# Six-axis welding robot arm for hire

**Who needs it and why**
- A rental firm lends welding robots to fabrication shops for weeks or months at a time.
- Units are craned on and off lorries, set up by the customer's fitters and run two shifts a day. Workpieces and clamps knock them.
- Each unit is a floor-standing arm with its stand, wire feeder and torch.
- Volume: 400 a year.

**Work**
- Payload 15 kg, centred up to 120 mm ahead of the tool flange and 100 mm off its axis. A feeder of up to 8 kg also rides on the arm.
- Reach 1,570 mm, from the base's turning axis to the wrist centre.
- Works all the way round its stand.
- Wrist bends at least 120° either way.
- Base, shoulder and elbow turn at 130°/s or more, wrist joints at 250°/s or more.
- Repeatability ±0.15 mm.

**Size**
- Floor area within 1,200 × 900 mm, anchoring included, cables excluded.
- Complete unit under 400 kg.
- Wrist no more than 220 mm across, torch hose excluded, to pass between clamps.

**Must fit**
- Tools to ISO 9409-1-50-4-M6.
- A control cabinet on 400 V three-phase, with 8.2 kW of drive power.
- Concrete shop floors.

**Site and handling**
- 5 to 45 °C, spatter, grinding dust and splashes. Gears and electronics sealed to IP54.
- No joint drops when power fails.
- If control fails at full speed, base, shoulder, elbow and wrist bend come to rest without breaking anything.
- The robot lifts off its stand with ordinary slings.
- Joint zeros can be restored on site with hand tools.
- Motors can be changed on site without draining lubricant.

**Design reasoning**

**What the stretched arm asks**

I number the joints A1 to A6 from the floor up. The reach divides into 300 mm from A1 to the shoulder, a 650 mm link, and a forearm of 600 mm whose line lies 155 mm above the elbow: 300 + 650 + √(600² + 155²) = 1,570 mm.

The shoulder, A2, has the hardest static job. With everything level, the payload hangs 650 + 600 + 140 + 120 = 1,510 mm out and asks 222 N m. From my mass estimates, the link (21 kg) adds 67 N m, the forearm group (40 kg) 230, the wrist (12 kg) 139 and the feeder 50. The sum is about 710 N m. Dipping the forearm brings its 155 mm offset into the lever and adds some 30 N m, so the worst pose asks about 740. A 2.5 kW motor gives 8 N m; through a ratio of 120 at 85% that is 816 N m, so I rate the joint at 820 N m, with 2,400 at peak.

That margin of 80 N m decides three things.

- **No balancer.** A spring across the shoulder would relieve the motor, but by these estimates the motor doesn't need it, and it is one more exposed thing to be knocked.
- **Aluminium above the base.** The link in cast iron would weigh about 56 kg. The extra 35 kg at mid-length ask 112 N m, which is more than the whole margin. The base doesn't move, so it is cast iron.
- **Wrist motors behind the elbow.** The three weigh 10.2 kg. Moved from 300 mm behind the elbow to the wrist, they would add 10.2 × 9.81 × 0.9 = 90 N m at the shoulder, and a 110 mm square motor would have to find room in a wrist that must pass between clamps.

**One link, on one side**

The forearm's line stays in the plane of A1. The link stands to one side of it and the shoulder motor lies to the other. A forked link would be stiffer, but its second cheek would have to pass outside the motor, whose end is 222 mm off centre. So each main reducer carries its joint on its own pair of bearings.

These reducers are bought cycloidal units: an 18-tooth pinion drives 54-tooth planets, then 40 ring pins, 3 × 40 = 120. A1 and A2 share a size, and A3 has a smaller one. Eighteen M10 screws hold each large carrier by friction: 18 × 40 kN × 0.15 × 0.06 m = 6,480 N m, 2.7 times the peak. Their heads would sink into cast aluminium, so a hard steel ring lies under them.

A1's drive lifts no weight and works only against inertia. I estimate 130 kg m² with the arm out, plus about 20 for the rotor, so 2,400 N m brings it to 130°/s in about 0.15 s. A3 holds payload and wrist with about 200 N m of its 410.

**More than a full turn, and still a stop**

A fixed stop on A1 can't allow a full turn: the driving lug takes 16° and the ear it meets 18°, before any buffer. I let the lug push a loose steel ring round the reducer. The ring's pin then meets a buffer in the pedestal, which gives ±185°.

At full speed the arm brings ½ × 130 × 2.65² = 460 J, and the motor's rotor adds ½ × 20 × 2.65² = 70 J, which makes 530 J. I estimate that a 40 × 60 mm polyurethane buffer takes 470 J when squeezed to half its length, 60 J too little. So A1's buffers are 45 × 70 mm, which by the same estimate take 470 × (45/40)² × 70/60 = 694 J each. A crash test has to show whether they survive. A2 has buffers of 40 × 60 mm, and A3 has two of 30 × 30 mm between cast lugs. By that estimate they take 470 and 132 J. But A2 brings about 250 J from the masses above, 70 from its rotor and 150 from gravity, and A3 some 130 in all. That leaves nothing in reserve, so both need wider buffers. The cabinet must also cut the drives, or A1's motor adds up to 600 J.

A2 swings only 31° backward. Beyond 50°, with the elbow straight or bent back, the rear motors could reach the A1 motor and the column. The stop keeps the arm out of that corner even with its buffer squeezed to half, by 30 mm at a radius of about 135 mm: 31° + 3° of play + 13° of squeeze = 47°. The brief doesn't ask for the backward swing that this costs.

**Three drives through one wrist**

Concentric shafts bring the wrist drives forward, 30, 20 and 10 mm in diameter. Strain wave gears do the reduction at the joints, after the belts and bevel gears, so that play upstream is divided by the ratio. A bevel pair with 0.23 mm of backlash at 20 mm radius turns 11.5 mrad. Behind A5's ratio of 100, that moves a payload 260 mm away by 0.03 mm.

| Axis | Payload at rest | Rated |
|---|---|---|
| A4 | 41 N m | 78 N m |
| A5 | 41 N m, and about 2 for the hand | 52 N m |
| A6 | 15 N m | 30 N m |

The payload tilts A4's crossed-roller bearing with 15 × 9.81 × 0.54 = 80 N m. With the wrist's own weight added, that is still less than half of the 258 it allows.

The bevel gears reach 10.5 m/s, so their flanks are ground after hardening, and they run in oil. The belts run dry behind seals. The aluminium arm outgrows the steel shafts by 11 × 10⁻⁶ × 500 mm × 50 K = 0.3 mm, which wave springs at the rear take up.

**Making 400 a year**

Column, link, forearm, fork and swing housing are sand cast in A356. Cores give closed sections with the cable room inside, which a weldment would need many panels and long seams to match. In return I give the walls draft, leave 3 mm on machined faces, and let walls of 6 to 8 mm flow into the bosses.

Shafts are cut from ground shafting, and round housings are turned. The stand is S235 plate, laser-cut, bent and welded, with two sawn bars for the foot bolts' threads. Motors, reducers, bearings, belts, seals, feeder and torch are bought.

The stand has to hold the arm down. Short of a crash, the worst case is the arm upright: A2's peak torque, plus an estimated 2.3 kN of thrust at the shoulder, 805 mm above the floor, makes 4.3 kN m. The unit's own weight takes back about 0.9. Tipping sideways over the stand's edge, the far pair of anchors has a lever of 385 + 205 = 590 mm, so each pulls 2.9 kN.

**Cables out of reach of the work**

The harness lies in a slack loop in the base drum, rises through the deck, passes inside the link and arches over the elbow in a corrugated hose 800 mm long. Outside the link it would be shorter to fit, but it would hang where workpieces swing. One sealed box on the column holds the resolver board.

The welding lead stays outside, because it goes to its own power source and is replaced often. The feeder stands on insulators, and another insulating disc sits behind the torch, so welding current stays out of the bearings.

**Building and servicing it**

Stand, base, A1 reducer and trailing ring come first, then column, link and forearm. The wrist is shimmed, filled and closed on a bench. It goes on as a unit with four M10 screws, reached by a long driver through the forearm's rear wall. The rear pulleys, belts and motors follow, then harness and covers.

The A4 and A5 motors slide on their screws to tension their belts, which are reached through two windows. Each joint is zeroed with a dial gauge whose feeler drops into a conical notch.

**Check against the brief**

- Reach: met, 1,570 mm. Payload: not shown yet; A2 at about 740 of 820 N m is the tightest main joint, and the estimated masses, the payload's 100 mm offset (up to 15 N m) and 45 °C can eat that margin. Weighed parts and the motor's torque when hot must settle whether it needs a stronger one.
- All-round work: met, 370°, if the welding lead has enough slack on the floor. Wrist bend: met, ±135°.
- Speeds: met on ratings, 152°/s for A1 to A3 and at least 284°/s at the wrist.
- Repeatability: to be tested.
- Floor area: met, 1,058 × 770 mm over the anchor lugs.
- Mass: 222 + 82 + 9 = 313 kg by estimate, met with room for error; to be weighed.
- Wrist: met, 194 mm over the cover bosses.
- Tool flange: met, four M6 on a 50 mm circle. Supply: met, 2 × 2.5 + 1.5 + 2 × 0.6 + 0.5 = 8.2 kW. Floor fixing: the M16 anchors' permitted pull in the customer's concrete has to be checked against 2.9 kN and the crash load.
- Temperature, spatter, knocks and IP54: to be tested.
- Two shifts a day: the life of reducers, bearings and belts has to be worked out.
- Power failure: met. The A2 brake holds 13 × 120 = 1,560 N m against 740, and the other brakes have more in hand.
- Control failure: missed on A5. There the buffers stop the hand, but the rotor's energy goes into the strain wave gear, so the wrist needs an overhaul after such a crash. The pulley on that gear's input needs a hub that slips just above A5's peak torque; its setting and its room under the cover have to be worked out, and A5 must be zeroed again after a slip. The other stops are to be tested, A2 and A3 with their larger buffers.
- Slinging: met in one parked pose, with two slings. One uses an eye bolt that must come out before the arm runs, and the line between the two lifting points is only about 120 mm above the centre of gravity. Two more lifting points must stand well off that line, one on either side, so that a badly parked arm can't roll the robot over; their places have to be worked out. The model that follows still lacks these points, the slipping hub and the larger buffers, and all three hold up its release.
- Zeroing on site: met in layout; its accuracy is to be tested.
- Motor changes without draining lubricant: met on A1 and A4 to A6. On A2 and A3 the motor's bore opens sideways into the grease, so that is to be tested.

Three more weak spots stay open. The elbow hose bends to about 78 mm radius, tight for a full bundle, so it needs a life test, and a longer loop if it fails. The torch hose bows out beside the wrist and bends to about 30 mm if A4, A5 and A6 all stand at their ends, so programs must stay short of that; A4 and A6 have no hard stops to prevent it, so the cabinet must limit the three together. And the shoulder seat tilts by an estimated 1.5 mrad at A1's peak torque, which moves the torch about 2 mm during hard acceleration, though not at welding speed; if that spoils repeatability, the seat needs stiffer ribs.

design.py (build123d, millimetres) builds the pieces and their assembly, and ends with product, the parts list, where each made piece names the folder of its shop programs. Its other words: bodies: what moves as one, the first standing still; joins: how the copies of a body hold; joints: a tree, each at 0 in the pose drawn; couples: gears, screws, belts and cables; followers: pushed along until they touch; springs: their two ends; order: each copy with the way it comes from, and how far; show: about six seconds of the product at work; stands: false if it is held, hung or bolted down; mounted: what a wall, door or bench holds; pushed: stays until it is moved on; yearly: how many are made in a year; spec: the ratings, loads, sizes and flows of such a product; drives: what moves each axis; tools: tool points with their payload; harnesses: wires and cables with their ends, holds and runs, cut to length; tolerances: datums, sizes and fits that matter, by piece. Part 1 of 5:

FILE: design.py
"""Six-axis arc welding robot, 15 kg payload and 1570 mm reach, on a welded plinth.

Base and plinth are drawn with Z up. From the column on, each link is drawn as seen from its side:
X along the link, Y across it, Z along the shoulder axis, toward the side that carries the link arm.
"""
import math
from collections import defaultdict
from functools import cache
from typing import NamedTuple

from build123d import *


X, Y, Z = Vector(1, 0, 0), Vector(0, 1, 0), Vector(0, 0, 1)
ON_FLOOR = (Align.CENTER, Align.CENTER, Align.MIN)
PITCH = {3: 0.5, 4: 0.7, 5: 0.8, 6: 1, 8: 1.25, 10: 1.5, 12: 1.75, 16: 2, 20: 2.5}
CLEARANCE = {3: 3.4, 4: 4.5, 5: 5.5, 6: 6.6, 8: 9, 10: 11, 16: 18, 20: 22}
HEAD = {3: 5.5, 4: 7, 5: 8.5, 6: 10, 8: 13, 10: 16, 12: 18}


class Holes(NamedTuple):
    """Like holes. way points out of the face; kind is drill, ream or tap; sink is a counterbore (d, depth)."""
    points: list
    way: Vector
    kind: str
    d: float
    depth: float
    through: bool = False
    sink: tuple = ()
    pitch: float = 0


class Seat(NamedTuple):
    """A machined round face or bore: the middle of its floor, its diameter, how high it is cut and the cast opening in it.
    mouth: the depth of a bore that fits something, at which it has its lead-in."""
    at: tuple
    way: Vector
    d: float
    height: float
    opening: float = 0
    mouth: float = 0


class Motor(NamedTuple):
    square: float
    length: float
    pilot: float
    circle: float
    bolt: int
    flange: float
    shaft: float
    shaft_length: float
    key: float
    stator: float
    rotor: float
    tail: float = 0  # by which the cover is longer than the resolver needs


class Cycloid(NamedTuple):
    flange: float
    body: float
    carrier: float
    length: float
    seat: float
    disc: float
    bolt: int
    case_circle: float
    carrier_circle: float
    pin_circle: float
    pin: float
    throw: float
    module: float
    crank: float
    cam: float


class Wave(NamedTuple):
    flange: float
    flange_height: float
    body: float
    spline: float
    output: float
    length: float
    bolt: int
    circle: float
    output_circle: float
    output_bolts: int
    output_bolt: int
    hollow: bool


class Pulley(NamedTuple):
    teeth: int
    bore: float
    key: float
    collar: float
    hub: float
    hub_length: float
    screw_at: float
    bearing: str = ""


class Buffer(NamedTuple):
    d: float
    length: float
    stud: int


class Stop(NamedTuple):
    """A stop block or cast lug on a circle of radius r. Its ends slant half degrees and point setback past the axis, so that they stand parallel on a squeezed buffer."""
    r: float
    width: float
    height: float
    half: float
    setback: float
    buffer: Buffer
    buffer_z: float
    bolt: int = 0
    span: float = 0


def polar(r, angle):
    return r * math.cos(math.radians(angle)), r * math.sin(math.radians(angle))


def leaning(at, turn, rise):
    """A plane whose normal is turned so far from X, and rises so far toward Z. Its own Y lies level."""
    level, up = polar(1, rise)
    return Plane(at, x_dir=(*polar(up, turn), -level), z_dir=(*polar(level, turn), up))


def bolt_circle(centre, way, d, count, first=0):
    u, v = (X, Y) if way.Z else (Y, Z) if way.X else (X, Z)
    return [Vector(centre) + u * a + v * b for a, b in (polar(d / 2, first + 360 * k / count) for k in range(count))]


def oblong(x0, x1, y0, y1, r):
    """A rectangle with round corners, as the four circles that it is wrapped round."""
    return [(x1 - r, y0 + r, r), (x1 - r, y1 - r, r), (x0 + r, y1 - r, r), (x0 + r, y0 + r, r)]


def square(side, r):
    return oblong(-side / 2, side / 2, -side / 2, side / 2, r)


def cleared(points, way, screw, depth, sunk=0):
    """Clearance holes for a screw size, counterbored for a cap head if sunk."""
    return Holes(points, way, "drill", CLEARANCE[screw], depth, True, (math.ceil(HEAD[screw] + 1), sunk) if sunk else ())


def guide(points, way, depth, through=True):
    """Reamed holes that guide the mastering gauge's feeler, or take its holder."""
    return Holes(points, way, "ream", FEELER, depth, through)


def notch(at, way):
    """The cone whose lowest point the feeler finds."""
    return Holes([at], way, "drill", FEELER, 1)


def set_screw_hole(outside, bore, z):
    """The M4 thread on +X whose set screw bears on a hub's key."""
    return Holes([(outside / 2, 0, z)], X, "tap", 4, (outside - bore) / 2 + 1, True)


# ---------------------------------------------------------------- axes and pose
SHOULDER_X, SHOULDER_Y = 300, 675
LINK_LENGTH = 650
ARM_OFFSET, ARM_LENGTH = 155, 600
FLANGE_X = 140
BASE_YAW, LINK_LEAN, ARM_RISE, HAND_DROP = 11, 26, 1.5, 44
ELBOW_FOLD = LINK_LEAN - ARM_RISE
# Beyond 50 degrees back, the rear motors could reach the A1 motor. A2 ends at 31, and at 47 with its buffer squeezed to half
A1_RANGE, A2_RANGE, A3_RANGE = (-185, 185), (-31, 115), (-210, 70)
A4_RANGE, A5_RANGE, A6_RANGE = (-350, 350), (-135, 135), (-350, 350)
DRAFT, STOCK, LEAD_IN = 2, 3, 0.5
# Each axis is zeroed by a dial gauge whose feeler is guided in one link and drops into a notch in the next:
# A2 at 10 degrees forward, A3 square to the link arm, the others at the middle of their range
FEELER, A2_MASTER = 6, 10

# ---------------------------------------------------------------- bought drives
MAIN_MOTOR = Motor(126, 240, 110, 130, 8, 12, 24, 32, 8, 104, 66)
ELBOW_MOTOR = MAIN_MOTOR._replace(length=200)
WRIST_MOTOR = Motor(90, 170, 80, 100, 6, 10, 14, 30, 5, 76, 42)
FLANGE_MOTOR = WRIST_MOTOR._replace(square=110, length=137, pilot=95, circle=130, tail=12)
POWER_AT, COVER_AT, SIGNAL_AT = 0.72, 0.81, 0.9  # shares of a motor's length
SOCKET_LIFT = 2  # between a motor and the plug that lies along it
MAIN_GEAR = Cycloid(221, 186, 160, 78, 50, 12, 10, 204, 120, 172, 6, 1.5, 1.25, 20, 30)
ELBOW_GEAR = Cycloid(159, 130, 112, 62, 40, 10, 8, 145, 88, 118, 4, 1, 1, 12, 20)
RING_PINS, PINION_TEETH, PLANET_TEETH, PLANET_WIDTH = 40, 18, 54, 10
CASE_BOLTS, CARRIER_BOLTS = 12, 18
A4_GEAR = Wave(110, 22, 90, 64, 70, 46, 4, 102, 41, 12, 5, True)
A5_GEAR = Wave(93, 10, 72, 51, 52, 36, 5, 82, 32, 8, 6, False)
A6_GEAR = A5_GEAR._replace(flange=88, output=60, bolt=4, circle=80, output_circle=50, output_bolt=5)
WAVE_RATIOS = {"A4": 80, "A5": 100, "A6": 50}
# The A6 motor turns with A5 as well as with A4
RATINGS = {"A1": dict(rated=820, peak=2400, speed=152), "A2": dict(rated=820, peak=2400, speed=152), "A3": dict(rated=410, peak=1000, speed=152),
           "A4": dict(rated=78, peak=175, speed=284), "A5": {**dict(rated=52, peak=107, speed=293), "with": "A4"}, "A6": {**dict(rated=30, peak=73, speed=604), "with": "A4"}}
WAVE_SHAFT, WAVE_KEY, WAVE_SHOULDER = 18, 10.5, 1
BEARINGS = {"6000": (10, 26, 8), "6900": (10, 22, 6), "6804": (20, 32, 7), "6005": (25, 47, 12), "6806": (30, 42, 7), "6808": (40, 52, 7), "6001": (12, 28, 8)}
BEARING_GRIP = 0.01  # interference of an inner ring on its steel shaft
# Seats of the outer rings: they stay tight in aluminium through a rise of about 50 K.
BEARING_SEAT = {name: outside - math.ceil(0.055 * outside) / 100 for name, (_, outside, _) in BEARINGS.items()}
BEARING_SEAT["6806"] = BEARINGS["6806"][1]  # K7: its thin ring keeps its play, the belt pulls it one way only, and the A5 spring holds it on its shoulder
KEY, KEY_LENGTH, KEY_SUNK = 3, 10, 1.8  # DIN 6885 for the 10 mm shafts; the thin-walled tubes take the same key
KEY_PROUD = {3: 1.2, 5: 2, 8: 3}
BELT_PITCH, BELT_WIDTH, BELT_BACK, BELT_CORD = 5, 9, 1.7, 0.57  # HTD 5M
GROOVE_DEPTH, GROOVE_ROOT, GROOVE_TIP, GROOVE_FLARE = 2.16, 1.6, 0.5, 7  # HTD 5M pulley: two radii, and the angle of each flank
HOSE, HOLDER_HEIGHT, HOLDER_SPAN, HOLDER_FOOT = 38.7, 32, 66, 8  # deep-corrugated robot conduit 29 x 38.7
FITTING_SPAN, FITTING_FOOT, FITTING_LENGTH, FITTING_MARGIN = 72, 4, 28, 2.5
FITTING_FLANGE = [(0, -FITTING_SPAN / 2, 8), (0, 0, 28), (0, FITTING_SPAN / 2, 8), (0, 0, 28)]
FITTING_SCREWS = cleared([(0, s * FITTING_SPAN / 2, FITTING_FOOT) for s in (1, -1)], Z, 5, FITTING_FOOT)
HOLDER_HOLES = cleared([(0, s * HOLDER_SPAN / 2, HOLDER_FOOT) for s in (1, -1)], Z, 6, HOLDER_FOOT)

# ---------------------------------------------------------------- main joints
HUB_WALL, HUB_PILOT = 20, 5
ADAPTER_D, ADAPTER_HEIGHT, ADAPTER_SPIGOT, ADAPTER_SUNK, ADAPTER_CIRCLE = 184, 30, 150, 6, 166
CLAMP_RING_WIDTH, CLAMP_RING_THICK = 20, 4  # spreads the 40 kN of each carrier screw to 125 MPa; friction then carries 2.7 times the peak torque
SLEEVE_D, SLEEVE_LENGTH, SLEEVE_GAP, SLEEVE_BORE_DEPTH = 40, 41, 2, 34
# The seal's track is case hardened with the teeth, and plunge ground.
# Ahead of the seal's track the sleeve is relieved: its set screw passes 1.2 mm under the lip, which then rides up a 20 degree cone.
SLEEVE_NOSE, SLEEVE_TRACK, SLEEVE_CONE = 37, 11, 4
SLEEVE_Z = SLEEVE_GAP - HUB_WALL - ADAPTER_HEIGHT
SLEEVE_KEYWAY, SLEEVE_SCREW = (MAIN_MOTOR.shaft, MAIN_MOTOR.key, SLEEVE_Z, SLEEVE_Z + 29), set_screw_hole(SLEEVE_NOSE, MAIN_MOTOR.shaft, SLEEVE_Z + 19)
SEAL_D, SEAL_WIDTH, SEAL_Z = 52, 7, 19
ADAPTER = [(22, 9), (70.5, 9), (70.5, 0.3 - ADAPTER_SUNK), (ADAPTER_SPIGOT / 2 - 0.02, 0.3 - ADAPTER_SUNK, LEAD_IN), (ADAPTER_SPIGOT / 2 - 0.02, 0), (ADAPTER_D / 2, 0, 1), (ADAPTER_D / 2, ADAPTER_HEIGHT, 1),
           (MAIN_MOTOR.pilot / 2, ADAPTER_HEIGHT, LEAD_IN), (MAIN_MOTOR.pilot / 2, SEAL_Z + SEAL_WIDTH), (SEAL_D / 2, SEAL_Z + SEAL_WIDTH, LEAD_IN), (SEAL_D / 2, SEAL_Z), (22, SEAL_Z)]
ADAPTER_GROOVE = (ADAPTER_SPIGOT - 3.2, -4.3, 2.7)  # root diameter, start, width
ADAPTER_SCREWS = cleared(bolt_circle((0, 0, ADAPTER_HEIGHT), Z, ADAPTER_CIRCLE, 6, 30), Z, 8, ADAPTER_HEIGHT, 9)
# Grease goes in by a nipple beside the motor, and out by a plug behind the reducer. The cross way's mouth stays plugged.
GREASE_INLET = Holes([(75, 0, ADAPTER_HEIGHT)], Z, "tap", 8, 13, pitch=1)
GREASE_PORT = Holes([(ADAPTER_D / 2, 0, 14)], X, "tap", 8, 10, pitch=1)
GREASE_WAY = Holes(GREASE_PORT.points, X, "drill", 6, 72, True)
ADAPTER_HOLES = [ADAPTER_SCREWS, Holes(bolt_circle((0, 0, ADAPTER_HEIGHT), Z, MAIN_MOTOR.circle, 4, 45), Z, "tap", 8, 15), GREASE_INLET]
# The elbow's takes 130 J with 20 kN: forearm and payload bring 65 J at full speed, and rotor and gravity as much again. Its lugs are cast on, and bend with 70 MPa.
MAIN_BUFFER, ELBOW_BUFFER, STOP_OVERRUN = Buffer(40, 60, 8), Buffer(30, 30, 6), 2
SHOULDER_STOP, ELBOW_STOP = Stop(133, 35, 40, 28, 24, MAIN_BUFFER, 22.5, 10, 44), Stop(95, 30, 33, 16.8, 12, ELBOW_BUFFER, 18.5)
ELBOW_LUG_R, LUG_DRAFT, LUG_FILLET = (82, 110), 1.2, 3
DOWEL, LARGE_DOWEL, LARGE_DOWEL_SUNK = (6, 16), (12, 40), 14


def stop_screws(stop):
    return cleared([(stop.r, s * stop.span / 2, stop.height) for s in (1, -1)], Z, stop.bolt, stop.height, stop.bolt)


def stop_holes(stop):
    return [stop_screws(stop), Holes([(stop.r, 0, stop.height)], Z, "ream", LARGE_DOWEL[0], stop.height, True)]


def stop_seats(stop, frames, way, through=False):
    """The holes in a casting for the screws and dowels of stop blocks."""
    taps = Holes([(at * Pos(x, y)).position for at in frames for x, y, _ in stop_screws(stop).points], way, "tap", stop.bolt, stop.bolt + 8, through)
    return [taps, Holes([(at * Pos(stop.r, 0)).position for at in frames], way, "ream", LARGE_DOWEL[0], LARGE_DOWEL_SUNK + 3, through)]


def stop_reach(stop, x):
    """Half a stop block's length, at x from the axis."""
    return x * math.tan(math.radians(stop.half)) - stop.setback / math.cos(math.radians(stop.half))


def pad_holes(stop, draft=0):
    level, rise = polar(1, draft)
    return [Holes([(stop.r, s * stop_reach(stop, stop.r), stop.buffer_z)], Vector(*polar(level, s * (90 + stop.half)), rise), "tap", stop.buffer.stud, stop.buffer.stud + 2) for s in (1, -1)]


def stop_margin(stop):
    """Degrees between the middles of two stop blocks at the end of the range."""
    return STOP_OVERRUN + 2 * stop.half + math.degrees((stop.buffer.length - 2 * stop.setback) / (stop.r - stop.width / 2))


def earth_hole(at, way, through=False):
    return Holes([at], way, "tap", 5, 10, through)


def well_depth(gear):
    return gear.length - gear.seat + PLANET_WIDTH + 6


def case_seat(gear, at, way, face):
    """What takes a cycloidal reducer's case: a ring face, the well for its spigot, and the bolt circle."""
    depth = well_depth(gear)
    return [Seat(at, way, face, STOCK + 1, gear.body - 12), Seat(Vector(at) - way * depth, way, gear.body, depth, 0, depth),
            Holes(bolt_circle(at, way, gear.case_circle, CASE_BOLTS, 15), way, "tap", gear.bolt, 2 * gear.bolt + 2)]


def carrier_screws(gear, at, way):
    grip = HUB_WALL - ADAPTER_SUNK
    return cleared(bolt_circle(Vector(at) - way * grip, way, gear.carrier_circle, CARRIER_BOLTS, 180 / CARRIER_BOLTS), -way, gear.bolt, grip)


def carrier_seat(gear, at, way, face):
    """A wall with a reducer's carrier in a pilot on one side, and the motor adapter in a pilot on the other."""
    at, back = Vector(at), Vector(at) - way * HUB_WALL
    return [Seat(at + way * HUB_PILOT, way, face, STOCK + 1, gear.carrier - 4), Seat(at, way, gear.carrier, HUB_PILOT + STOCK, 0, HUB_PILOT),
            Seat(back, -way, ADAPTER_D + 4, STOCK + 1, ADAPTER_SPIGOT - 4), Seat(back + way * ADAPTER_SUNK, -way, ADAPTER_SPIGOT, ADAPTER_SUNK + STOCK, 0, ADAPTER_SUNK),
            Seat(back + way * (ADAPTER_SUNK - 1), way, SLEEVE_D + 8, HUB_WALL - ADAPTER_SUNK + 1), carrier_screws(gear, at, way),
            Holes(bolt_circle(back, way, ADAPTER_CIRCLE, 6, 30), -way, "tap", 8, 16)]


# ---------------------------------------------------------------- plinth
PLINTH_X, PLINTH_WIDTH, PLINTH_HEIGHT, PLINTH_PLATE, PLINTH_BEND = (-380, 530), 770, 130, 6, 12
PLINTH_INSIDE, PLINTH_UNDER = PLINTH_WIDTH - 2 * PLINTH_PLATE - 1, PLINTH_HEIGHT - PLINTH_PLATE
FOOT_BOLT = 218
FOOT_BOLTS = [(sx * FOOT_BOLT, sy * FOOT_BOLT) for sx in (1, -1) for sy in (1, -1)]
BEAM_WIDTH, BEAM_HEIGHT, BEAM_LENGTH = 50, 30, 720
BEAM_HOLES = Holes([(0, s * FOOT_BOLT, BEAM_HEIGHT) for s in (1, -1)], Z, "tap", 20, BEAM_HEIGHT, True)
FOOT_PIN = (228, 186)  # two dowels, across a diagonal, locate the base
FOOT_PINS = [(s * FOOT_PIN[0], s * FOOT_PIN[1]) for s in (1, -1)]
BEAM_PIN = Holes([(FOOT_PIN[0] - FOOT_BOLT, FOOT_PIN[1], BEAM_HEIGHT)], Z, "ream", LARGE_DOWEL[0], BEAM_HEIGHT, True)
LUG_LENGTH, LUG_WIDTH, LUG_PLATE, LUG_HOLE_X, LUG_Y, GUSSET_Y, GUSSET_HEIGHT = 80, 110, 12, 42, 205, 165, 90

# ---------------------------------------------------------------- base
FOOT_HALF = [(322, 100), (262, 180), (180, 262), (100, 322), (-100, 322), (-180, 262), (-262, 180), (-288, 90)]
FOOT = [(x, y, 28) for x, y in FOOT_HALF] + [(x, -y, 28) for x, y in reversed(FOOT_HALF)]
FOOT_HEIGHT, FOOT_PAD, NICHE_R, NICHE_WIDTH, BASE_WALL = 55, 26, 282, 104, 8
DRUM_R, DRUM_SHEET, DRUM_BOTTOM, DRUM_TOP, DRUM_ARC, DRUM_SCREW_Z = 280, 1.5, 57, 342, 156, 68
DRUM_SCREW_ANGLES, DRUM_MIDDLES = (-70, 0, 70), (78.2, -78.2)
RIM_R, RIM_TOP = DRUM_R - DRUM_SHEET, 78
A1_FACE = 385
BASE_TOP, PEDESTAL_R, PEDESTAL_FOOT_R, PEDESTAL_FILLET = A1_FACE - MAIN_GEAR.seat, 155, 161, 32
# Trailing stop: a lug under the deck takes a ring along by its ear, until the ring's pin meets a buffer at the end of a bay in the pedestal
DOG_RING, DOG_PLATE, DOG_REACH, DOG_HALF, DOG_PIN_R, DOG_PIN = (MAIN_GEAR.flange / 2 + 0.4, 123), 19, 162, 9, 140, (25, 60)
DOG_PLAY = 0.8  # over the ring, both of whose faces are ground
DOG_EYE = Holes([(DOG_PIN_R, 0, DOG_PLATE)], Z, "ream", DOG_PIN[0] - 0.03, DOG_PLATE, True)
STOP_LUG_R, STOP_LUG_HALF = (134, 182), 8
DOG_SWING = A1_RANGE[1] - 180 + STOP_OVERRUN + DOG_HALF + STOP_LUG_HALF
BAY_BUFFER = Buffer(45, 70, 8)  # arm and rotor bring 530 J at full speed
BAY_FLOOR, BAY_COLLAR, BAY_END, BAY_ABUTMENT, BAY_BUFFER_R, BAY_BUFFER_Z = 284, 112, 30, 22, 136.5, 309
BAY_TURN = DOG_SWING + math.degrees(math.asin((BAY_BUFFER.length - BAY_END + DOG_PIN[0] / 2 + 0.7) / DOG_PIN_R))
DOG_BUFFERS = [Holes([Vector(BAY_BUFFER_R, s * BAY_END, BAY_BUFFER_Z).rotate(Axis.Z, 180 + s * BAY_TURN)], Vector(0, *polar(1, 90 + s * (90 - DRAFT))).rotate(Axis.Z, 180 + s * BAY_TURN),
                     "tap", BAY_BUFFER.stud, BAY_BUFFER.stud + 2) for s in (1, -1)]
A1_GAUGE_R = 143
BASE_EARTH = earth_hole((-225, 0, 64), Z)
FOOT_THREADS = [Holes([(x, s * (FOOT_HALF[3][1] + 26.7), 34) for x in (-89, 89)], Y * s, "tap", 10, BASE_WALL + 2, True) for s in (1, -1)]  # for transport fittings
FOOT_RECESS, FOOT_RECESS_Z = oblong(-76, 76, FOOT_HALF[3][1] + 25, FOOT_HALF[3][1] + 40, 4), 22  # between those threads
LOOP_R, LOOP_ANGLE, LOOP_PAD = 220, 125, 60  # cable loop in the drum
PANEL_X, PANEL_WIDTH, PANEL_DEPTH, PANEL_SHEET, PANEL_BEND = -306, 220, 48, 5, 6
PANEL_LEDGE = oblong(PANEL_X + PANEL_SHEET, -RIM_R + 24, -90, 90, 8)
PANEL_SCREW_Y, POWER_INLET, DATA_INLET, EARTH_STUD = (-70, 0, 70), (30, 255), (-55, 275), (-55, 205)
EARTH_LUG, EARTH_WASHER = 1, (5.3, 10, 0, 0.6)  # DIN 6798 A
INLET_WINDOW, INLET_SCREWS, DATA_HOLE = (36, 84), [(sx * 16, sy * 51.5) for sx in (1, -1) for sy in (1, -1)], 20  # heavy-duty housing 16B with holes 103 x 32, M23 socket
PANEL_THREADS = [Holes([(PANEL_X, POWER_INLET[0] + y, POWER_INLET[1] + z) for y, z in INLET_SCREWS], -X, "tap", 4, PANEL_SHEET, True), Holes([(PANEL_X, *EARTH_STUD)], -X, "tap", 5, PANEL_SHEET, True)]
FOOT_HOLES = cleared([(x, y, FOOT_PAD) for x, y in FOOT_BOLTS], Z, 20, FOOT_PAD)
DRAINS = cleared(bolt_circle((0, 0, FOOT_HEIGHT), Z, 2 * LOOP_R + 60, 4), Z, 6, BASE_WALL + 1)
DRUM_HOLES = [Holes([(*polar(RIM_R, m + a), DRUM_SCREW_Z)], Vector(*polar(1, m + a)), "tap", 5, 13, True) for m in DRUM_MIDDLES for a in DRUM_SCREW_ANGLES]
PANEL_HOLES = Holes([(PANEL_X + PANEL_SHEET, y, DRUM_SCREW_Z) for y in PANEL_SCREW_Y], -X, "tap", 5, 12)
GREASE_OUTLET = Holes([(PEDESTAL_R + 1, 0, BASE_TOP - well_depth(MAIN_GEAR) + 6)], X, "tap", 8, 13, pitch=1)
OUTLET_WAY = Holes(GREASE_OUTLET.points, X, "drill", 7, PEDESTAL_R + 2 - MAIN_GEAR.body / 2, True)
BASE_CUTS = [*case_seat(MAIN_GEAR, (0, 0, BASE_TOP), Z, 2 * PEDESTAL_R + 6), FOOT_HOLES, *(Seat(p, Z, 44, STOCK + 1) for p in FOOT_HOLES.points),
             Holes([(x, y, 0) for x, y in FOOT_PINS], -Z, "ream", LARGE_DOWEL[0], FOOT_PAD + STOCK + 1, True), notch((0, A1_GAUGE_R, BASE_TOP), Z),
             Seat(BASE_EARTH.points[0], Z, 26, STOCK + 1), BASE_EARTH, Seat((*polar(LOOP_R, LOOP_ANGLE), LOOP_PAD), Z, 88, STOCK + 1),
             Holes([(*polar(LOOP_R + s * HOLDER_SPAN / 2, LOOP_ANGLE), LOOP_PAD) for s in (1, -1)], Z, "tap", 6, 14, True)]

# ---------------------------------------------------------------- column
DECK = [(0, 346), (315, 346, 2), (315, 361, -4), (271, 361, -6), (256, 394, -12), (140, 394), (0, 403)]
KEEPER_Y = BASE_TOP + DOG_PLATE + DOG_PLAY  # face of the rib that keeps the trailing stop down
DECK_ROOM = [(0, 377), (110, 377), (112, 375), (113, KEEPER_Y - STOCK), (121, KEEPER_Y - STOCK), (123, 388, 3), (177, 386.5, 2), (179, 351), (186, 351), (188, 386, 2), (249, 386, 4), (262, 356), (264, 340), (0, 340)]
BARREL_R, BARREL_MOUTH, COLUMN_NEAR, BARREL_FAR, COLUMN_WALL = 208, 190, 112, 70, 7
TOWER = [(SHOULDER_X, SHOULDER_Y, BARREL_R), (-5, 580, 45), (-45, 500, 38), (-45, 392, 30), (283, 382, 28)]
TOE_POCKET = [(274, -90, 12), (276, -60, 12), (276, 40, 12), (235, 40, 12), (225, -90, 12)]  # cores out the tower's front foot
FAR_CHEEK = [(130, 560, 40), (-30, 470, 40), (-40, 392, 27), (195, 392, 27)]
MOTOR_BAY_R = 100
WEB_POCKETS = [[(86, 664, 8), (56, 636, 8), (56, 592, 8), (90, 623, 8)], [(98, 595, 8), (56, 557, 8), (56, 534, 8), (104, 577, 8)],
               [(117, 554, 8), (56, 499, 8), (58, 474, 8), (127, 536, 8)], [(143, 515, 8), (80, 458, 8), (132, 458, 8), (167, 490, 8)]]
WEB_FLOOR, WEB_BACKING = 66, [(85, 668, 8), (52, 638, 8), (52, 458, 8), (132, 458, 8), (169, 491, 8), (296, 660, -202)]
RIM_LIP, RIM_LIP_AT, RIM_LIP_ARC = [(304, 356), (314, 356), (314, 363, -2), (304, 363, -2)], 251, 30
SOCKET_HUMP = [(142, -186, 22), (165, -208, 20), (198, -178, 20), (172, -152, 22)]
FOOT_RIB = [(262, 428, 7), (345, 452, 7)]
LINK_FACE = 118
A2_FACE = LINK_FACE - MAIN_GEAR.seat
DISH = [(0, A2_FACE - HUB_WALL - STOCK), (106, A2_FACE - HUB_WALL - STOCK, -6), (140, -BARREL_FAR - 0.5, -18), (160, -BARREL_FAR - 0.5), (154, -BARREL_FAR - 70), (0, -BARREL_FAR - 70)]
DISH_WALL = [(0, A2_FACE + HUB_PILOT + STOCK), (158, A2_FACE + HUB_PILOT + STOCK), (158, A2_FACE - 9), (112, A2_FACE - 11, -6), (146, COLUMN_WALL - BARREL_FAR - 0.5, -12),
             (167, COLUMN_WALL - BARREL_FAR - 0.5), (163, -COLUMN_NEAR), (0, -COLUMN_NEAR)]
# Eight ribs tie the A2 seat and its cone to barrel, back wall and deck. At the peak torque of A1 with the arm out, the seat tilts 1.5 mrad and they see about 40 MPa
SEAT_RIBS, SEAT_RIB, SEAT_RIB_TOP = (5, 45, 90, 135, 180, 228, 254, 325), oblong(100, 340, -3, 3, 2), A2_FACE - 2
BARREL_LUGS, BARREL_LUG_R = (56, -22), 232
# Along the barrel, the lugs and their cartridges stand between the link arm and the sweep of A6 motor and feeder
BARREL_LUG_Z, BARREL_LUG_THICK, BARREL_LUG_CREST, GAUGE_LENGTH = 88, 14, 78, 28
SOCKET_AT, SOCKET_LEAN, SOCKET_LENGTH, SOCKET_SPAN = Vector(153, 390, 168), Vector(0.56, 0.8, 0.2).normalized(), 60, 76
SOCKET_D, SOCKET_WALL, SOCKET_PLATE, SOCKET_TILT = 48.3, 3.2, 5, SOCKET_LEAN.get_angle(Y)
SOCKET_SCREWS = [SOCKET_LEAN.cross(Y).normalized() * s * SOCKET_SPAN / 2 for s in (1, -1)]
SOCKET_THREADS = Holes([(x, y, SOCKET_PLATE) for x, y, _ in FITTING_SCREWS.points], Z, "tap", 5, SOCKET_PLATE, True)
RISER_AT, RISER_HOLE, RISER_BORE = Vector(-215, 392, -10), 50, 22  # where the cables come up through the deck
TIE_HOLES = Holes([(70, 455, -COLUMN_NEAR), (70, 520, -COLUMN_NEAR)], -Z, "tap", 5, 12, True)
CHEEK_TIE, CHEEK_TIE_SLOPE = Holes([(-40, 482, -COLUMN_NEAR)], -Z, "tap", 5, 12, True), 80  # for the welding lead
HANGER_R, HANGER_Y, HANGER_ANGLES = 232, 349, (LOOP_ANGLE, 250)
# The robot is hoisted as posed, by two slings that pass on either side of the arm: one from the bracket's eye (0.9 kN), one from an eye bolt on the barrel (1.7 kN).
# The line between the two runs 120 mm above the centre of gravity. The eye bolt (DIN 580 M16) would stand in the arm's sweep: it is the rigger's, and a plug closes its thread in service
BRACKET_Y, BRACKET_Z, BRACKET_WEB = 396, 114, 8
BRACKET_BOLTS = [(x, z) for x in (-125, -220) for z in (58, 98)]
# Ribs under the deck tie the bracket's threads to the hub and to each other, and feed them in the mould
DECK_RIBS = [*([(x, -z, 12), (end, -z, 12)] for (x, z), end in zip(BRACKET_BOLTS[2:], (-104, -64))), [(x, -z, 12) for x, z in BRACKET_BOLTS[:2]]]
BRACKET_THREADS = Holes([Vector(x, BRACKET_Y, z) for x, z in BRACKET_BOLTS], Y, "tap", 10, 27, True)
EYE_BOLT_AT = Vector(SHOULDER_X, SHOULDER_Y + BARREL_R - 1)  # flush with the barrel, which the A6 motor passes at 3 mm
EYE_BOLT_SEAT, EYE_BOLT_THREAD = Seat(EYE_BOLT_AT, Y, 44, STOCK), Holes([EYE_BOLT_AT], Y, "tap", 16, 29)
FILLER_AT = Vector(-22, 391, 198)
A2_STOPS = [Pos(SHOULDER_X, SHOULDER_Y, A2_FACE + HUB_PILOT) * Rot(0, 0, 90 - a - s * stop_margin(SHOULDER_STOP)) for a, s in zip(A2_RANGE, (-1, 1))]
# The filler cap covers a nipple. From it a grease gun presses along a stepped bore in a rib under the deck, between two carrier screws, into the top of the A1 reducer;
# the old grease leaves by the plug in the pedestal
NIPPLE_HEAD = (22, 10, 13.5)  # diameter, from and to
FILLER_THREAD = Holes([FILLER_AT], Y, "tap", 16, 10, pitch=1.5)
FILLER_MOUTH, FILLER_END = Vector(-28, 372.5, 270), Vector(-7, 397, 18)
FILLER_WAY = (FILLER_MOUTH - FILLER_END).normalized()
FILLER_BORES = [Holes([FILLER_MOUTH - FILLER_WAY * start], FILLER_WAY, "drill", d, end - start, True) for d, start, end in ((9, 0, 100), (7.5, 100, 176), (6, 176, 254))]
FILLER_PORT = Holes([FILLER_MOUTH], FILLER_WAY, "tap", 10, 15, pitch=1)
COLUMN_EARTH = earth_hole((-150, 392, -140), Y, True)


def under_deck(r, angle, y):
    x, across = polar(r, angle)
    return Vector(x, y, -across)


GAUGE_R = BARREL_LUG_R - 12  # the second cartridge serves where the cell leaves no room to raise the arm
GAUGE_HOLES = Holes([Vector(SHOULDER_X, SHOULDER_Y, BARREL_LUG_Z) + Vector(*polar(GAUGE_R, a)) for a in BARREL_LUGS], Z, "tap", 10, BARREL_LUG_THICK, True, pitch=1)
A1_GUIDE = guide([under_deck(A1_GAUGE_R, 90, 394)], Y, 32)
COLUMN_CUTS = [*carrier_seat(MAIN_GEAR, (0, A1_FACE, 0), -Y, 206), *carrier_seat(MAIN_GEAR, (SHOULDER_X, SHOULDER_Y, A2_FACE), Z, 322),
               *stop_seats(SHOULDER_STOP, A2_STOPS, Z, True), A1_GUIDE, Seat((0, KEEPER_Y, 0), -Y, 2 * DOG_RING[1] + 2, STOCK + 0.3, 2 * DOG_RING[0]),
               *(Seat(under_deck(HANGER_R, a, HANGER_Y), -Y, 86, STOCK + 1) for a in HANGER_ANGLES),
               Holes([under_deck(HANGER_R + s * HOLDER_SPAN / 2, a, HANGER_Y) for a in HANGER_ANGLES for s in (1, -1)], -Y, "tap", 6, 14),
               *(Seat(p, Z, 20, STOCK + 0.5) for p in GAUGE_HOLES.points), GAUGE_HOLES,
               Seat(SOCKET_AT, Y, 94, 8), Seat(SOCKET_AT - Y * 17, Y, 60, 23), Holes([SOCKET_AT + p for p in SOCKET_SCREWS], Y, "tap", 6, 15, True),
               Seat(RISER_AT, Y, RISER_HOLE + 14, STOCK), Seat(RISER_AT - Y * 10, Y, RISER_HOLE, 10, 0, 10), TIE_HOLES, CHEEK_TIE, Seat(FILLER_AT, Y, 44, STOCK + 0.5), FILLER_THREAD, *FILLER_BORES, FILLER_PORT,
               Seat(COLUMN_EARTH.points[0], Y, 30, STOCK), COLUMN_EARTH,
               *(Seat(p, Y, 50, STOCK + 1) for p in BRACKET_THREADS.points), BRACKET_THREADS, EYE_BOLT_THREAD]
EYE_AT, EYE_R, EYE_BORE, EYE_Z = (-334, 586), 50, 38, (76, 182)
BRACKET_ARM, BRACKET_TOP, BRACKET_WALL = [(-328, 578, 38), (-68, 568, 32)], 158, 7
BRACKET_HOLLOW = [(-241, 575, 36), BRACKET_ARM[1]]
BRACKET_FOOT, BRACKET_RIBS = (-290, -106, 40, 15), (-280, -172)  # x from and to, far edge, thickness
BRACKET = [(-340, 576, 30), (-326, BRACKET_Y + 15, 12), (-54, BRACKET_Y + 15, 12), (-68, 568, 26)]
BRACKET_SCREWS = cleared([p + Y * BRACKET_FOOT[3] for p in BRACKET_THREADS.points], Y, 10, BRACKET_FOOT[3])
BRACKET_FLATS, BRACKET_FLAT_LENGTH = [oblong(p.X - 22, p.X + 22, p.Y, p.Y + 23, 11) for p in BRACKET_SCREWS.points[::2]], 70  # under the screws' heads
BOX_AT, BOX_LENGTH, BOX_HEIGHT, BOX_DEPTH, BOX_WALL, BOX_LIP, BOX_FLANGE = (-187, 473), 250, 108, 52, 4, 18, 7
BOX_OUTLINE = oblong(-BOX_LENGTH / 2, BOX_LENGTH / 2, -BOX_HEIGHT / 2, BOX_HEIGHT / 2, 10)  # also the middle of its O-ring's groove
BOX_RIM = oblong(-BOX_LENGTH / 2 - BOX_LIP, BOX_LENGTH / 2 + BOX_LIP, -BOX_HEIGHT / 2 - BOX_WALL, BOX_HEIGHT / 2 + BOX_WALL, 8)
BOX_GROOVE, BOX_GROOVE_DEPTH = 3, 1.5
BOX_SEAT = oblong(-400, 0, 385, BOX_AT[1] + BOX_HEIGHT / 2 + BOX_WALL + 2, 10)
BOX_SPOT_FACE = (12, 1)
BOX_SCREWS = cleared([(sx * (BOX_LENGTH / 2 + 10), sy * 36, BOX_DEPTH - BOX_FLANGE) for sx in (1, -1) for sy in (1, -1)], -Z, 5, BOX_FLANGE)._replace(sink=BOX_SPOT_FACE)
# The welding lead is tied to a mount on a pad of the box, which it covers
TIE_MOUNT, LEAD_PAD, LEAD_SLOPE = oblong(-8, 8, -7, 24, 3), 7, 37
LEAD_TIE = Holes([(53, -8, -LEAD_PAD)], -Z, "tap", 5, 10.5)
LEAD_MOUNT = Pos(LEAD_TIE.points[0]) * Rot(180, 0, LEAD_SLOPE)
BOARD_SIZE, BOARD_THICK, STANDOFF = (200, 90), 1.6, 10  # resolver board
BOARD_SCREWS = [(x, s * 39) for x in (-94, 0, 94) for s in (1, -1)]
BOARD_THREADS = Holes([(x, y, STANDOFF + 2) for x, y in BOARD_SCREWS], Z, "tap", 3, 7.5, sink=(10, 2))
BOARD_PLUGS = [(26 * k, 27) for k in range(-3, 4)]
BRACKET_HOLES = [Holes([(BOX_AT[0] - x, BOX_AT[1] + y, BRACKET_WEB) for x, y, *_ in points], Z, "tap", d, BRACKET_WEB, True, pitch=pitch) for points, d, pitch in ((BOX_SCREWS.points, 5, 0), (BOARD_PLUGS, 12, 1.5))]

# ---------------------------------------------------------------- link arm
LINK_PARTING, LINK_BACK, LINK_TOP, LINK_WALL, DOME_TOP, DOME_FLOOR = 130, 121, 268, 7, 198, 176
# The outline at the parting and round the flat face: hub, waist and head. The crowned flank between them runs all the way round.
LINK_OUTLINE = [(0, 3, 162), (500, -593, -500), (LINK_LENGTH, 0, 108)]
LINK_CROWN = [(10, 0, 103), (520, -517, -500), (LINK_LENGTH - 10, 16, 40)]
LINK_FLANK = [(LINK_PARTING, 0), (175, 0.08), (215, 0.28), (245, 0.58), (LINK_TOP, 1)]  # height, and share of the way in
LINK_DISC = [(0, LINK_FACE - STOCK), (150, LINK_FACE - STOCK), (154, LINK_BACK), (207, LINK_BACK, -3), (208, LINK_PARTING), (207, 146, -3), (199, 146, -3), (197, 131, -4), (0, 131)]
HUB_SCOOP = [(-200, DOME_TOP), (4, DOME_TOP, -55), (12, 290), (-200, 290)]
HUB_DISH, HUB_DISH_END = [(0, DOME_FLOOR), (92, DOME_FLOOR, -25), (106, DOME_TOP + 6, -30), (110, 290), (0, 290)], 3
HUB_POCKET = [(*polar(132, 100), 14), (0, 0, 145), (*polar(132, 260), 14), (0, 0, -117)]  # cores out the hub from its back
HEAD_TOP, HEAD_DISH_X = 186, 648
HEAD_DISH = [(0, DOME_FLOOR - 8), (34, DOME_FLOOR - 8, -25), (55, HEAD_TOP + 2), (0, HEAD_TOP + 2)]
# The elbow's conduit leaves by a fitting in the end wall of the head's scoop.
OUTLET_TURN, OUTLET_RISE, OUTLET_SUNK, OUTLET_WALL = 15, 15, 2, 10
OUTLET = leaning((518, 42, 230), OUTLET_TURN, OUTLET_RISE)
HEAD_SCOOP = [(30, 150, 30), (60, -50, 60), (250, -180, 60), (330, 150, 30)]  # from the foot of that wall
OUTLET_THREADS = Holes([OUTLET.from_local_coords(p[:2]) for p in FITTING_SCREWS.points], OUTLET.z_dir, "tap", 5, OUTLET_WALL + 3, True)
LOWER_MOUTH, HOSE_Z = (196, 56), 229  # width and height, middle
HATCH_AT, HATCH, HATCH_WINDOW, HATCH_SHEET, HATCH_Z = (326, 17), 104, 76, 2, LINK_TOP - 1
HATCH_SCREWS = [(sx * 45, sy * 45) for sx in (1, -1) for sy in (1, -1)]
HATCH_SEAT = oblong(*(middle + s * (HATCH / 2 + 1) for middle in HATCH_AT for s in (-1, 1)), 7)
LINK_HOLDER = Vector(*HATCH_AT, 185)
LINK_EARTH = earth_hole(LINK_HOLDER + Vector(-24, -34, -30), Z)
LINK_BOSSES = [(230, -15, 18), (180, -26, 10)]  # x, y, diameter
STRIP_R, STRIP_Z, STRIP_THICK, STRIP_END, STRIP_SCREW_R = (167, 193), 131, 5, 6, 180
WEAR_STRIP_AT, CAM_RAIL_AT, WEAR_SCREWS, CAM_SCREWS = -176, -102, (-33, 0, 33), (-26, -13, 0, 13, 26)
HEAD_BACK = LINK_FACE + 1  # left as cast, round the seat of the A3 reducer
A2_LUG, A3_LUG = Pos(0, 0, LINK_FACE) * Rot(180, 0, 0), Pos(LINK_LENGTH, 0, HEAD_BACK) * Rot(0, 180, 0)
A3_BUFFERS = [hole._replace(points=[(A3_LUG * Pos(hole.points[0])).position], way=hole.way.rotate(Axis.Y, 180)) for hole in pad_holes(ELBOW_STOP, LUG_DRAFT)]
A3_GAUGE_R = 98
LINK_OUTLETS = Holes([(-50, 0, DOME_FLOOR), (HEAD_DISH_X - 20, 0, HEAD_DISH[0][1])], Z, "tap", 8, 14, True, pitch=1)  # for the reducers' grease
LINK_CUTS = [*case_seat(MAIN_GEAR, (0, 0, LINK_FACE), -Z, 312), *case_seat(ELBOW_GEAR, (LINK_LENGTH, 0, LINK_FACE), -Z, ELBOW_GEAR.flange + 2),
             *stop_seats(SHOULDER_STOP, [A2_LUG], -Z), *A3_BUFFERS, LINK_OUTLETS, LINK_EARTH,
             notch((*polar(GAUGE_R, BARREL_LUGS[0] - 90 + A2_MASTER), LINK_BACK), -Z), notch((LINK_LENGTH, -A3_GAUGE_R, HEAD_BACK), -Z),
             Holes([LINK_HOLDER + Y * s * HOLDER_SPAN / 2 for s in (1, -1)], Z, "tap", 6, 14),
             Holes([(HATCH_AT[0] + x, HATCH_AT[1] + y, HATCH_Z) for x, y in HATCH_SCREWS], Z, "tap", 5, 8, True),
             Holes([(*polar(STRIP_SCREW_R, at + a), STRIP_Z) for at, angles in ((WEAR_STRIP_AT, WEAR_SCREWS), (CAM_RAIL_AT, CAM_SCREWS)) for a in angles], Z, "tap", 5, 10, True)]

# ---------------------------------------------------------------- arm
ARM_REAR, ARM_FRONT, ARM_WALL, ARM_END_WALL = -148, 255, 6, 14
ARM_ROWS = [(ARM_REAR - STOCK, -22, 224, 94, 22), (-60, -70, 225, 93, 26), (30, -92, 226, 91, 32), (105, -64, 228, 88, 40), (180, 0, 230, 85, 52), (ARM_FRONT + STOCK, 73, 234, 80, 72)]  # x, bottom, top, half width, corner
A3_FACE, COLLAR_Z = LINK_FACE - ELBOW_GEAR.seat, 100
ELBOW_BARREL = [(0, -96), (123, -96, -3), (128, 0), (126, COLLAR_Z + STOCK), (0, COLLAR_Z + STOCK)]
ELBOW_BAY = [(0, A3_FACE - HUB_WALL - STOCK), (100, A3_FACE - HUB_WALL - STOCK), (106, 68), (118, 68, -4), (119, 0), (116, -96), (112, -150), (0, -150)]
DISH_FLOOR, DISH_R, A3_SEAT = A3_FACE + HUB_PILOT - 1, 114, 132
ELBOW_DISH = [(0, A3_FACE + HUB_PILOT + STOCK), (A3_SEAT / 2 - 2, A3_FACE + HUB_PILOT + STOCK), (A3_SEAT / 2, DISH_FLOOR), (DISH_R - 0.5, DISH_FLOOR, -3), (DISH_R, COLLAR_Z + 5), (0, COLLAR_Z + 5)]
A3_STOP = Pos(0, 0, DISH_FLOOR) * Rot(0, 0, 90 + sum(A3_RANGE) / 2)
INSULATOR_X, INSULATOR_Z, SADDLE_Y, INSULATOR_HEIGHT = (-122, 84), 44, 232, 25
INSULATORS = [(x, SADDLE_Y, s * INSULATOR_Z) for x in INSULATOR_X for s in (1, -1)]
# The conduit enters by a hood, along the arm's side. The hood opens forward, so that the loop rolls over as the arm folds back, and is never bent the other way.
ENTRY_AT, ENTRY_TURN, ENTRY_RISE, ENTRY_BORE = Vector(206, 62, 95), -20, 25, 42
ENTRY, ENTRY_RIB, ENTRY_BRACE = leaning(ENTRY_AT, ENTRY_TURN, ENTRY_RISE), [(120, 28, 5), (176, 28, 5)], [(120, -26, 4), (172, 26, 4)]
ENTRY_PLAN = [(-6, -FITTING_SPAN / 2, 11), (-16, 0, 33), (-6, FITTING_SPAN / 2, 11), (-80, 0, 28)]
ENTRY_GABLE = [(0, -FITTING_SPAN / 2, 10), (150, -90, 10), (150, 90, 10), (0, FITTING_SPAN / 2, 10), (0, 0, 30)]
ENTRY_THREADS = Holes([ENTRY.from_local_coords(p[:2]) for p in FITTING_SCREWS.points], ENTRY.z_dir, "tap", 5, 14)
# The cables leave by a grommet in the far side, and are tied along it
EXIT_AT, ARM_TIES = Vector(60, 165, -92), Holes([Vector(-122, 181, -96)], -Z, "tap", 5, 11, True)
ARM_EARTH = earth_hole((-72, 200, -96), -Z)
HAND_HOLE_AT, HAND_HOLE = Vector(168, 152, -90), 84  # for threading and tying the cables
DRIVE_TEETH, REAR_BELT_LENGTH, LOW_MOTOR_Z = 32, 425, 47
REAR_CENTRES = (REAR_BELT_LENGTH - DRIVE_TEETH * BELT_PITCH) / 2
LOW_MOTOR_Y = ARM_OFFSET - math.sqrt(REAR_CENTRES ** 2 - LOW_MOTOR_Z ** 2)
LOW_MOTOR_X, TOP_MOTOR_X, BELT_CASE_WALL, BELT_CASE_FLOOR = -214, -250, 7, 10
# The A4 and A5 motors slide on their screws, in to take their belts and out to tension them. Each belt is led on and plucked through a window
BELT_PLANE, MOTOR_FLOAT, MOTOR_SCREW, MOTOR_WASHER = 20.5, 1, 5, (5.3, 15, 0, 1.2)
BELT_WINDOW, BELT_WINDOW_Y, BELT_LID = (40, 50), 43, (64, 144, 2)
BELT_LID_AT = Pos(-181.5, -21.05, 0) * Rot(0, 0, -1.5) * Rot(90, 0, 0)
BELT_LID_SCREWS = [(sx * 27, sy * BELT_WINDOW_Y) for sx in (1, -1) for sy in (1, -1)]
BELT_LID_THREADS = Holes([(BELT_LID_AT * Pos(p)).position for p in BELT_LID_SCREWS], Plane(BELT_LID_AT).z_dir, "tap", 5, 11, True)
BELT_CASE_BOLTS = [(206, 78), (206, -78), (100, 81), (100, -81), (-10, 0)]
BELT_CASE_DOWELS = [(153, 83), (153, -83)]
HOUSING_R, HOUSING_LENGTH, HOUSING_FLOOR, HOUSING_SPIGOT, HOUSING_CIRCLE = 77, 87, 30, 96, 126
# Four screws hold the wrist. A straight driver reaches them by holes in the rear wall, which the belt case covers; the lower two along troughs in the elbow's barrel.
# At 27 kN a screw the joint stays shut up to 2900 N m; wrist and payload ask 120 at rest
FRONT_WALL, WRIST_WASHER, WRIST_BOLTS, DRIVER_HOLE = 20, (10.5, 20, 0, 2), [(sy * 38, sz * 50) for sy in (-1, 1) for sz in (1, -1)], 22
WRIST_SCREWS = cleared([Vector(ARM_FRONT, ARM_OFFSET + y, z) for y, z in WRIST_BOLTS], X, 10, FRONT_WALL)
WRIST_PADS = [Seat(p - X * FRONT_WALL, -X, DRIVER_HOLE + 3, STOCK) for p in WRIST_SCREWS.points]
DRIVER_HOLES = Holes([Vector(ARM_REAR, p.Y, p.Z) for p in WRIST_SCREWS.points], -X, "drill", DRIVER_HOLE, ARM_END_WALL + 1, True)
# A fixed tube from the wrist housing to the rear wall shuts the shafts off from the cables, which are tied to it
GUARD_TUBE_SUNK, CABLE_TIE_X = 5, 95
GUARD_TUBE = (34, 38, ARM_REAR + 8, ARM_FRONT + GUARD_TUBE_SUNK)
GUARD_TUBE_SEAT = GUARD_TUBE[1] + 0.2


def tip_radius(teeth):
    return teeth * BELT_PITCH / (2 * math.pi) - BELT_CORD


def rear_belt_frame(side):
    """On the arm's rear face at the A4 line: Z to the rear, X toward the motor on that side."""
    return Location(Plane((ARM_REAR, ARM_OFFSET, 0), x_dir=(0, LOW_MOTOR_Y - ARM_OFFSET, side * LOW_MOTOR_Z), z_dir=-X))

ARM_CUTS = [Seat((0, 0, COLLAR_Z), Z, 266, STOCK + 1, 234), *carrier_seat(ELBOW_GEAR, (0, 0, A3_FACE), Z, A3_SEAT + 2), guide([(A3_GAUGE_R, 0, DISH_FLOOR)], Z, HUB_PILOT + HUB_WALL + STOCK),
            Seat((ARM_FRONT, ARM_OFFSET, 0), X, 180, 2 * STOCK, 80), Seat((ARM_FRONT - 21, ARM_OFFSET, 0), X, HOUSING_SPIGOT, 21, 80, 21),
            Seat(EXIT_AT, -Z, RISER_HOLE + 20, STOCK + 1, RISER_HOLE - 8), Seat(EXIT_AT + Z * 11, -Z, RISER_HOLE, 11, RISER_HOLE - 8, 11),
            WRIST_SCREWS, DRIVER_HOLES, Holes([(ARM_FRONT, ARM_OFFSET + HOUSING_CIRCLE / 2, 0)], X, "ream", 6, 9), Seat(ARM_EARTH.points[0], -Z, 26, STOCK + 1), ARM_EARTH,
            Seat(HAND_HOLE_AT, -Z, 1.5 * HATCH, STOCK + 1, HAND_HOLE - 4), Holes([HAND_HOLE_AT + Vector(p) for p in HATCH_SCREWS], -Z, "tap", 5, 8),
            Seat((ARM_REAR + ARM_END_WALL + 1, ARM_OFFSET, 0), -X, GUARD_TUBE_SEAT, ARM_END_WALL + 1), Seat((ARM_REAR + 7, ARM_OFFSET, 0), -X, BEARING_SEAT["6806"], 7, 38, 7),
            Holes([(ARM_REAR, y, z) for y, z in BELT_CASE_BOLTS], -X, "tap", 6, ARM_END_WALL, True), Holes([(ARM_REAR, y, z) for y, z in BELT_CASE_DOWELS], -X, "ream", 6, ARM_END_WALL, True),
            *(Seat(p, Y, 40, STOCK + 3) for p in INSULATORS), Holes(INSULATORS, Y, "tap", 8, 12),
            *(Seat(p - Y * 8, -Z, 46, STOCK + 1) for p in ARM_TIES.points), ARM_TIES]
MOTOR_SEATS = {"A4": Vector(LOW_MOTOR_X, LOW_MOTOR_Y, -LOW_MOTOR_Z), "A5": Vector(LOW_MOTOR_X, LOW_MOTOR_Y, LOW_MOTOR_Z), "A6": Vector(TOP_MOTOR_X, ARM_OFFSET, 0)}
REAR_MOTORS = {"A4": WRIST_MOTOR, "A5": WRIST_MOTOR, "A6": FLANGE_MOTOR}
MOTOR_THREADS = [Holes(bolt_circle(at, X, REAR_MOTORS[axis].circle, 4, 45), -X, "tap", MOTOR_SCREW, BELT_CASE_FLOOR + 4) for axis, at in MOTOR_SEATS.items()]
BELT_CASE_SCREWS = cleared([(LOW_MOTOR_X, y, z) for y, z in BELT_CASE_BOLTS], -X, 6, ARM_REAR - LOW_MOTOR_X, 9)
BELT_CASE, BELT_CASE_TOP = oblong(*ARM_ROWS[0][1:3], -ARM_ROWS[0][3], *ARM_ROWS[0][3:]), oblong(96, 222, -60, 60, 14)
BELT_CASE_GUSSET = [(ARM_REAR + STOCK, 148, 202, 97), (-208, 152, 162, 95)]  # x, from and to in y, top
BELT_CASE_CUTS = [*(Seat(at + X * (BELT_CASE_FLOOR + 1), -X, REAR_MOTORS[axis].pilot + (0 if axis == "A6" else 3 * MOTOR_FLOAT), BELT_CASE_FLOOR + 1, 0, BELT_CASE_FLOOR + 1) for axis, at in MOTOR_SEATS.items()),
                  *MOTOR_THREADS, BELT_CASE_SCREWS, Holes([(ARM_REAR, y, z) for y, z in BELT_CASE_DOWELS], X, "ream", 6, 9)]
GUARD = [(0, 8, 150), (-105, 35, 124), (-172, -138, 36), (-45, -105, 70)]
GUARD_RAIL = [(0, -20, 138), (0, 8, 143), (-105, 35, 117), (-42, -103, 62)]
GUARD_SHEET, GUARD_BORE, RAIL_D = 3, 2 * DISH_R, 10
GUARD_SCREWS = bolt_circle((0, 0, COLLAR_Z), Z, 240, 6, 30)
ARM_CUTS.append(Holes(GUARD_SCREWS, Z, "tap", 5, 11))

# ---------------------------------------------------------------- wrist, about the wrist centre
HOUSING_X = ARM_FRONT - ARM_LENGTH
A4_SUNK = 3
A4_X = HOUSING_X + HOUSING_FLOOR - A4_SUNK
FORK_REAR = A4_X + A4_GEAR.length
WRIST_SEAL, SEAL_SHOULDER, FORK_NECK = (120, 142, 12), -253, 110
SEAL_FLOOR = HOUSING_LENGTH - 1 - WRIST_SEAL[2]
SEAL_RING_BORE, SEAL_RING_WIDTH = FORK_NECK - 0.08, 24
SEAL_RING = [(SEAL_RING_BORE / 2, 0, 1), (WRIST_SEAL[0] / 2, 0, 0.3), (WRIST_SEAL[0] / 2, SEAL_RING_WIDTH, 2), (SEAL_RING_BORE / 2, SEAL_RING_WIDTH, 0.3)]
WRIST_HOUSING = [(GUARD_TUBE_SEAT / 2, -5, LEAD_IN), (HOUSING_SPIGOT / 2 - 0.02, -5, LEAD_IN), (HOUSING_SPIGOT / 2 - 0.02, 0), (HOUSING_R, 0, 1), (HOUSING_R, HOUSING_LENGTH, 2), (WRIST_SEAL[1] / 2, HOUSING_LENGTH, 1),
                 (WRIST_SEAL[1] / 2, SEAL_FLOOR), (65, SEAL_FLOOR), (65, HOUSING_FLOOR), (A4_GEAR.flange / 2, HOUSING_FLOOR, LEAD_IN), (A4_GEAR.flange / 2, HOUSING_FLOOR - A4_SUNK), (23, HOUSING_FLOOR - A4_SUNK),
                 (23, GUARD_TUBE_SUNK + 2), (GUARD_TUBE[0] / 2, GUARD_TUBE_SUNK + 2), (GUARD_TUBE[0] / 2, GUARD_TUBE_SUNK), (GUARD_TUBE_SEAT / 2, GUARD_TUBE_SUNK)]
HOUSING_REAR = [Holes([(x, y, 0) for x, y in WRIST_BOLTS], -Z, "tap", 10, 21), Holes([(HOUSING_CIRCLE / 2, 0, 0)], -Z, "ream", 6, 9)]
HOUSING_HOLES = [Holes(bolt_circle((0, 0, HOUSING_FLOOR - A4_SUNK), Z, A4_GEAR.circle, 8), Z, "tap", 4, 10)]
A4_GUIDE = guide([(0, -HOUSING_R, z) for z in (20, 60)], -Y, 7, False)
WRIST_TEETH, A5_BELT_LENGTH, A6_BELT_LENGTH = 24, 475, 450
IDLER_BITE, IDLER_THROW, (IDLER_BORE, IDLER_D, IDLER_WIDTH) = 13, 2.2, BEARINGS["6001"]  # the eccentric takes up 1.3 mm of belt
IDLER_Y, IDLER_Z, IDLER_SEAT = tip_radius(WRIST_TEETH) + BELT_BACK + IDLER_D / 2 - IDLER_BITE, BELT_PLANE - IDLER_WIDTH / 2, (IDLER_BORE + BEARING_GRIP) / 2
IDLER = [(0, 0), (8.5, 0, 0.3), (8.5, IDLER_Z), (IDLER_SEAT, IDLER_Z), (IDLER_SEAT, IDLER_Z + IDLER_WIDTH, 0.3), (0, IDLER_Z + IDLER_WIDTH)]
IDLER_SCREW = cleared([(IDLER_THROW, 0, IDLER_Z + IDLER_WIDTH)], Z, 5, IDLER_Z + IDLER_WIDTH)
IDLER_HOLES = [IDLER_SCREW, Holes([(-3.6, 0, IDLER_Z + IDLER_WIDTH)], Z, "drill", 2.5, 6)]  # the small one takes a pin key
A5_CROSS, A6_CROSS = (-round(2 * math.sqrt(((length - WRIST_TEETH * BELT_PITCH) / 4) ** 2 - IDLER_BITE ** 2 / 2), 1) for length in (A5_BELT_LENGTH, A6_BELT_LENGTH))
FORK_GAP, CHEEK_FLOOR, CHEEK_Z, LID_BORE, LID_CIRCLE = 50, 61, 76, 50, 61
BEVEL_MODULE, BEVEL_TEETH, BEVEL_FACE, BEVEL_BACK, BEVEL_FRONT, BEVEL_KEY, BACKLASH = 2, 20, 8, 37, 16, 29, 0.1
CROTCH_X = A6_CROSS + BEVEL_BACK + 9
CROTCH_WIDTH, LID_LEAD, LID_LEAD_ANGLE = 80, 2, 20  # the cone that leads the lid's O-ring in: ISO 3601-2
FORK_BARREL = [(0, FORK_REAR - 3 - STOCK), (63, FORK_REAR - 3 - STOCK), (63, -255), (74, -254, -2), (74, -215, -150), (62, -112), (0, -108)]
FORK_ROOM = [(0, FORK_REAR + 19), (66, FORK_REAR + 26, -5), (66, -212), (56, CROTCH_X - 12, -6), (0, CROTCH_X - 12)]
CHEEK = [(0, 0, 60), (-194, 22, 31), (-194, -22, 31)]
BELT_ROOM = [(0, 0, 48), (-192, 17, 23), (-192, -17, 23)]
COVER_HEIGHT, COVER_SKIN, COVER_BOSS_X = 19, 4, -45
COVER_SCREWS = cleared([(x, s * y, COVER_HEIGHT) for x, y in ((44, 30), (0, 53.5), (-52, 51.5), (-104, 49.5), (-156, 47.5), (-208, 41)) for s in (1, -1)], Z, 4, COVER_HEIGHT, 11)
CARTRIDGE_D, CARTRIDGE_FLANGE, CARTRIDGE_CIRCLE, CARTRIDGE_END = 46, 68, 57, 73
FORK_SCREWS = cleared(bolt_circle((FORK_REAR + 16, 0, 0), X, A4_GEAR.output_circle, A4_GEAR.output_bolts, 22.5), X, 5, 16)
FORK_RING = (31, 49.4, 0, 3)  # under the screws' heads; at 10 kN a screw, friction carries twice the peak torque of A4
FORK_RING_HOLES = cleared(bolt_circle((0, 0, FORK_RING[3]), Z, A4_GEAR.output_circle, A4_GEAR.output_bolts, 22.5), Z, 5, FORK_RING[3])
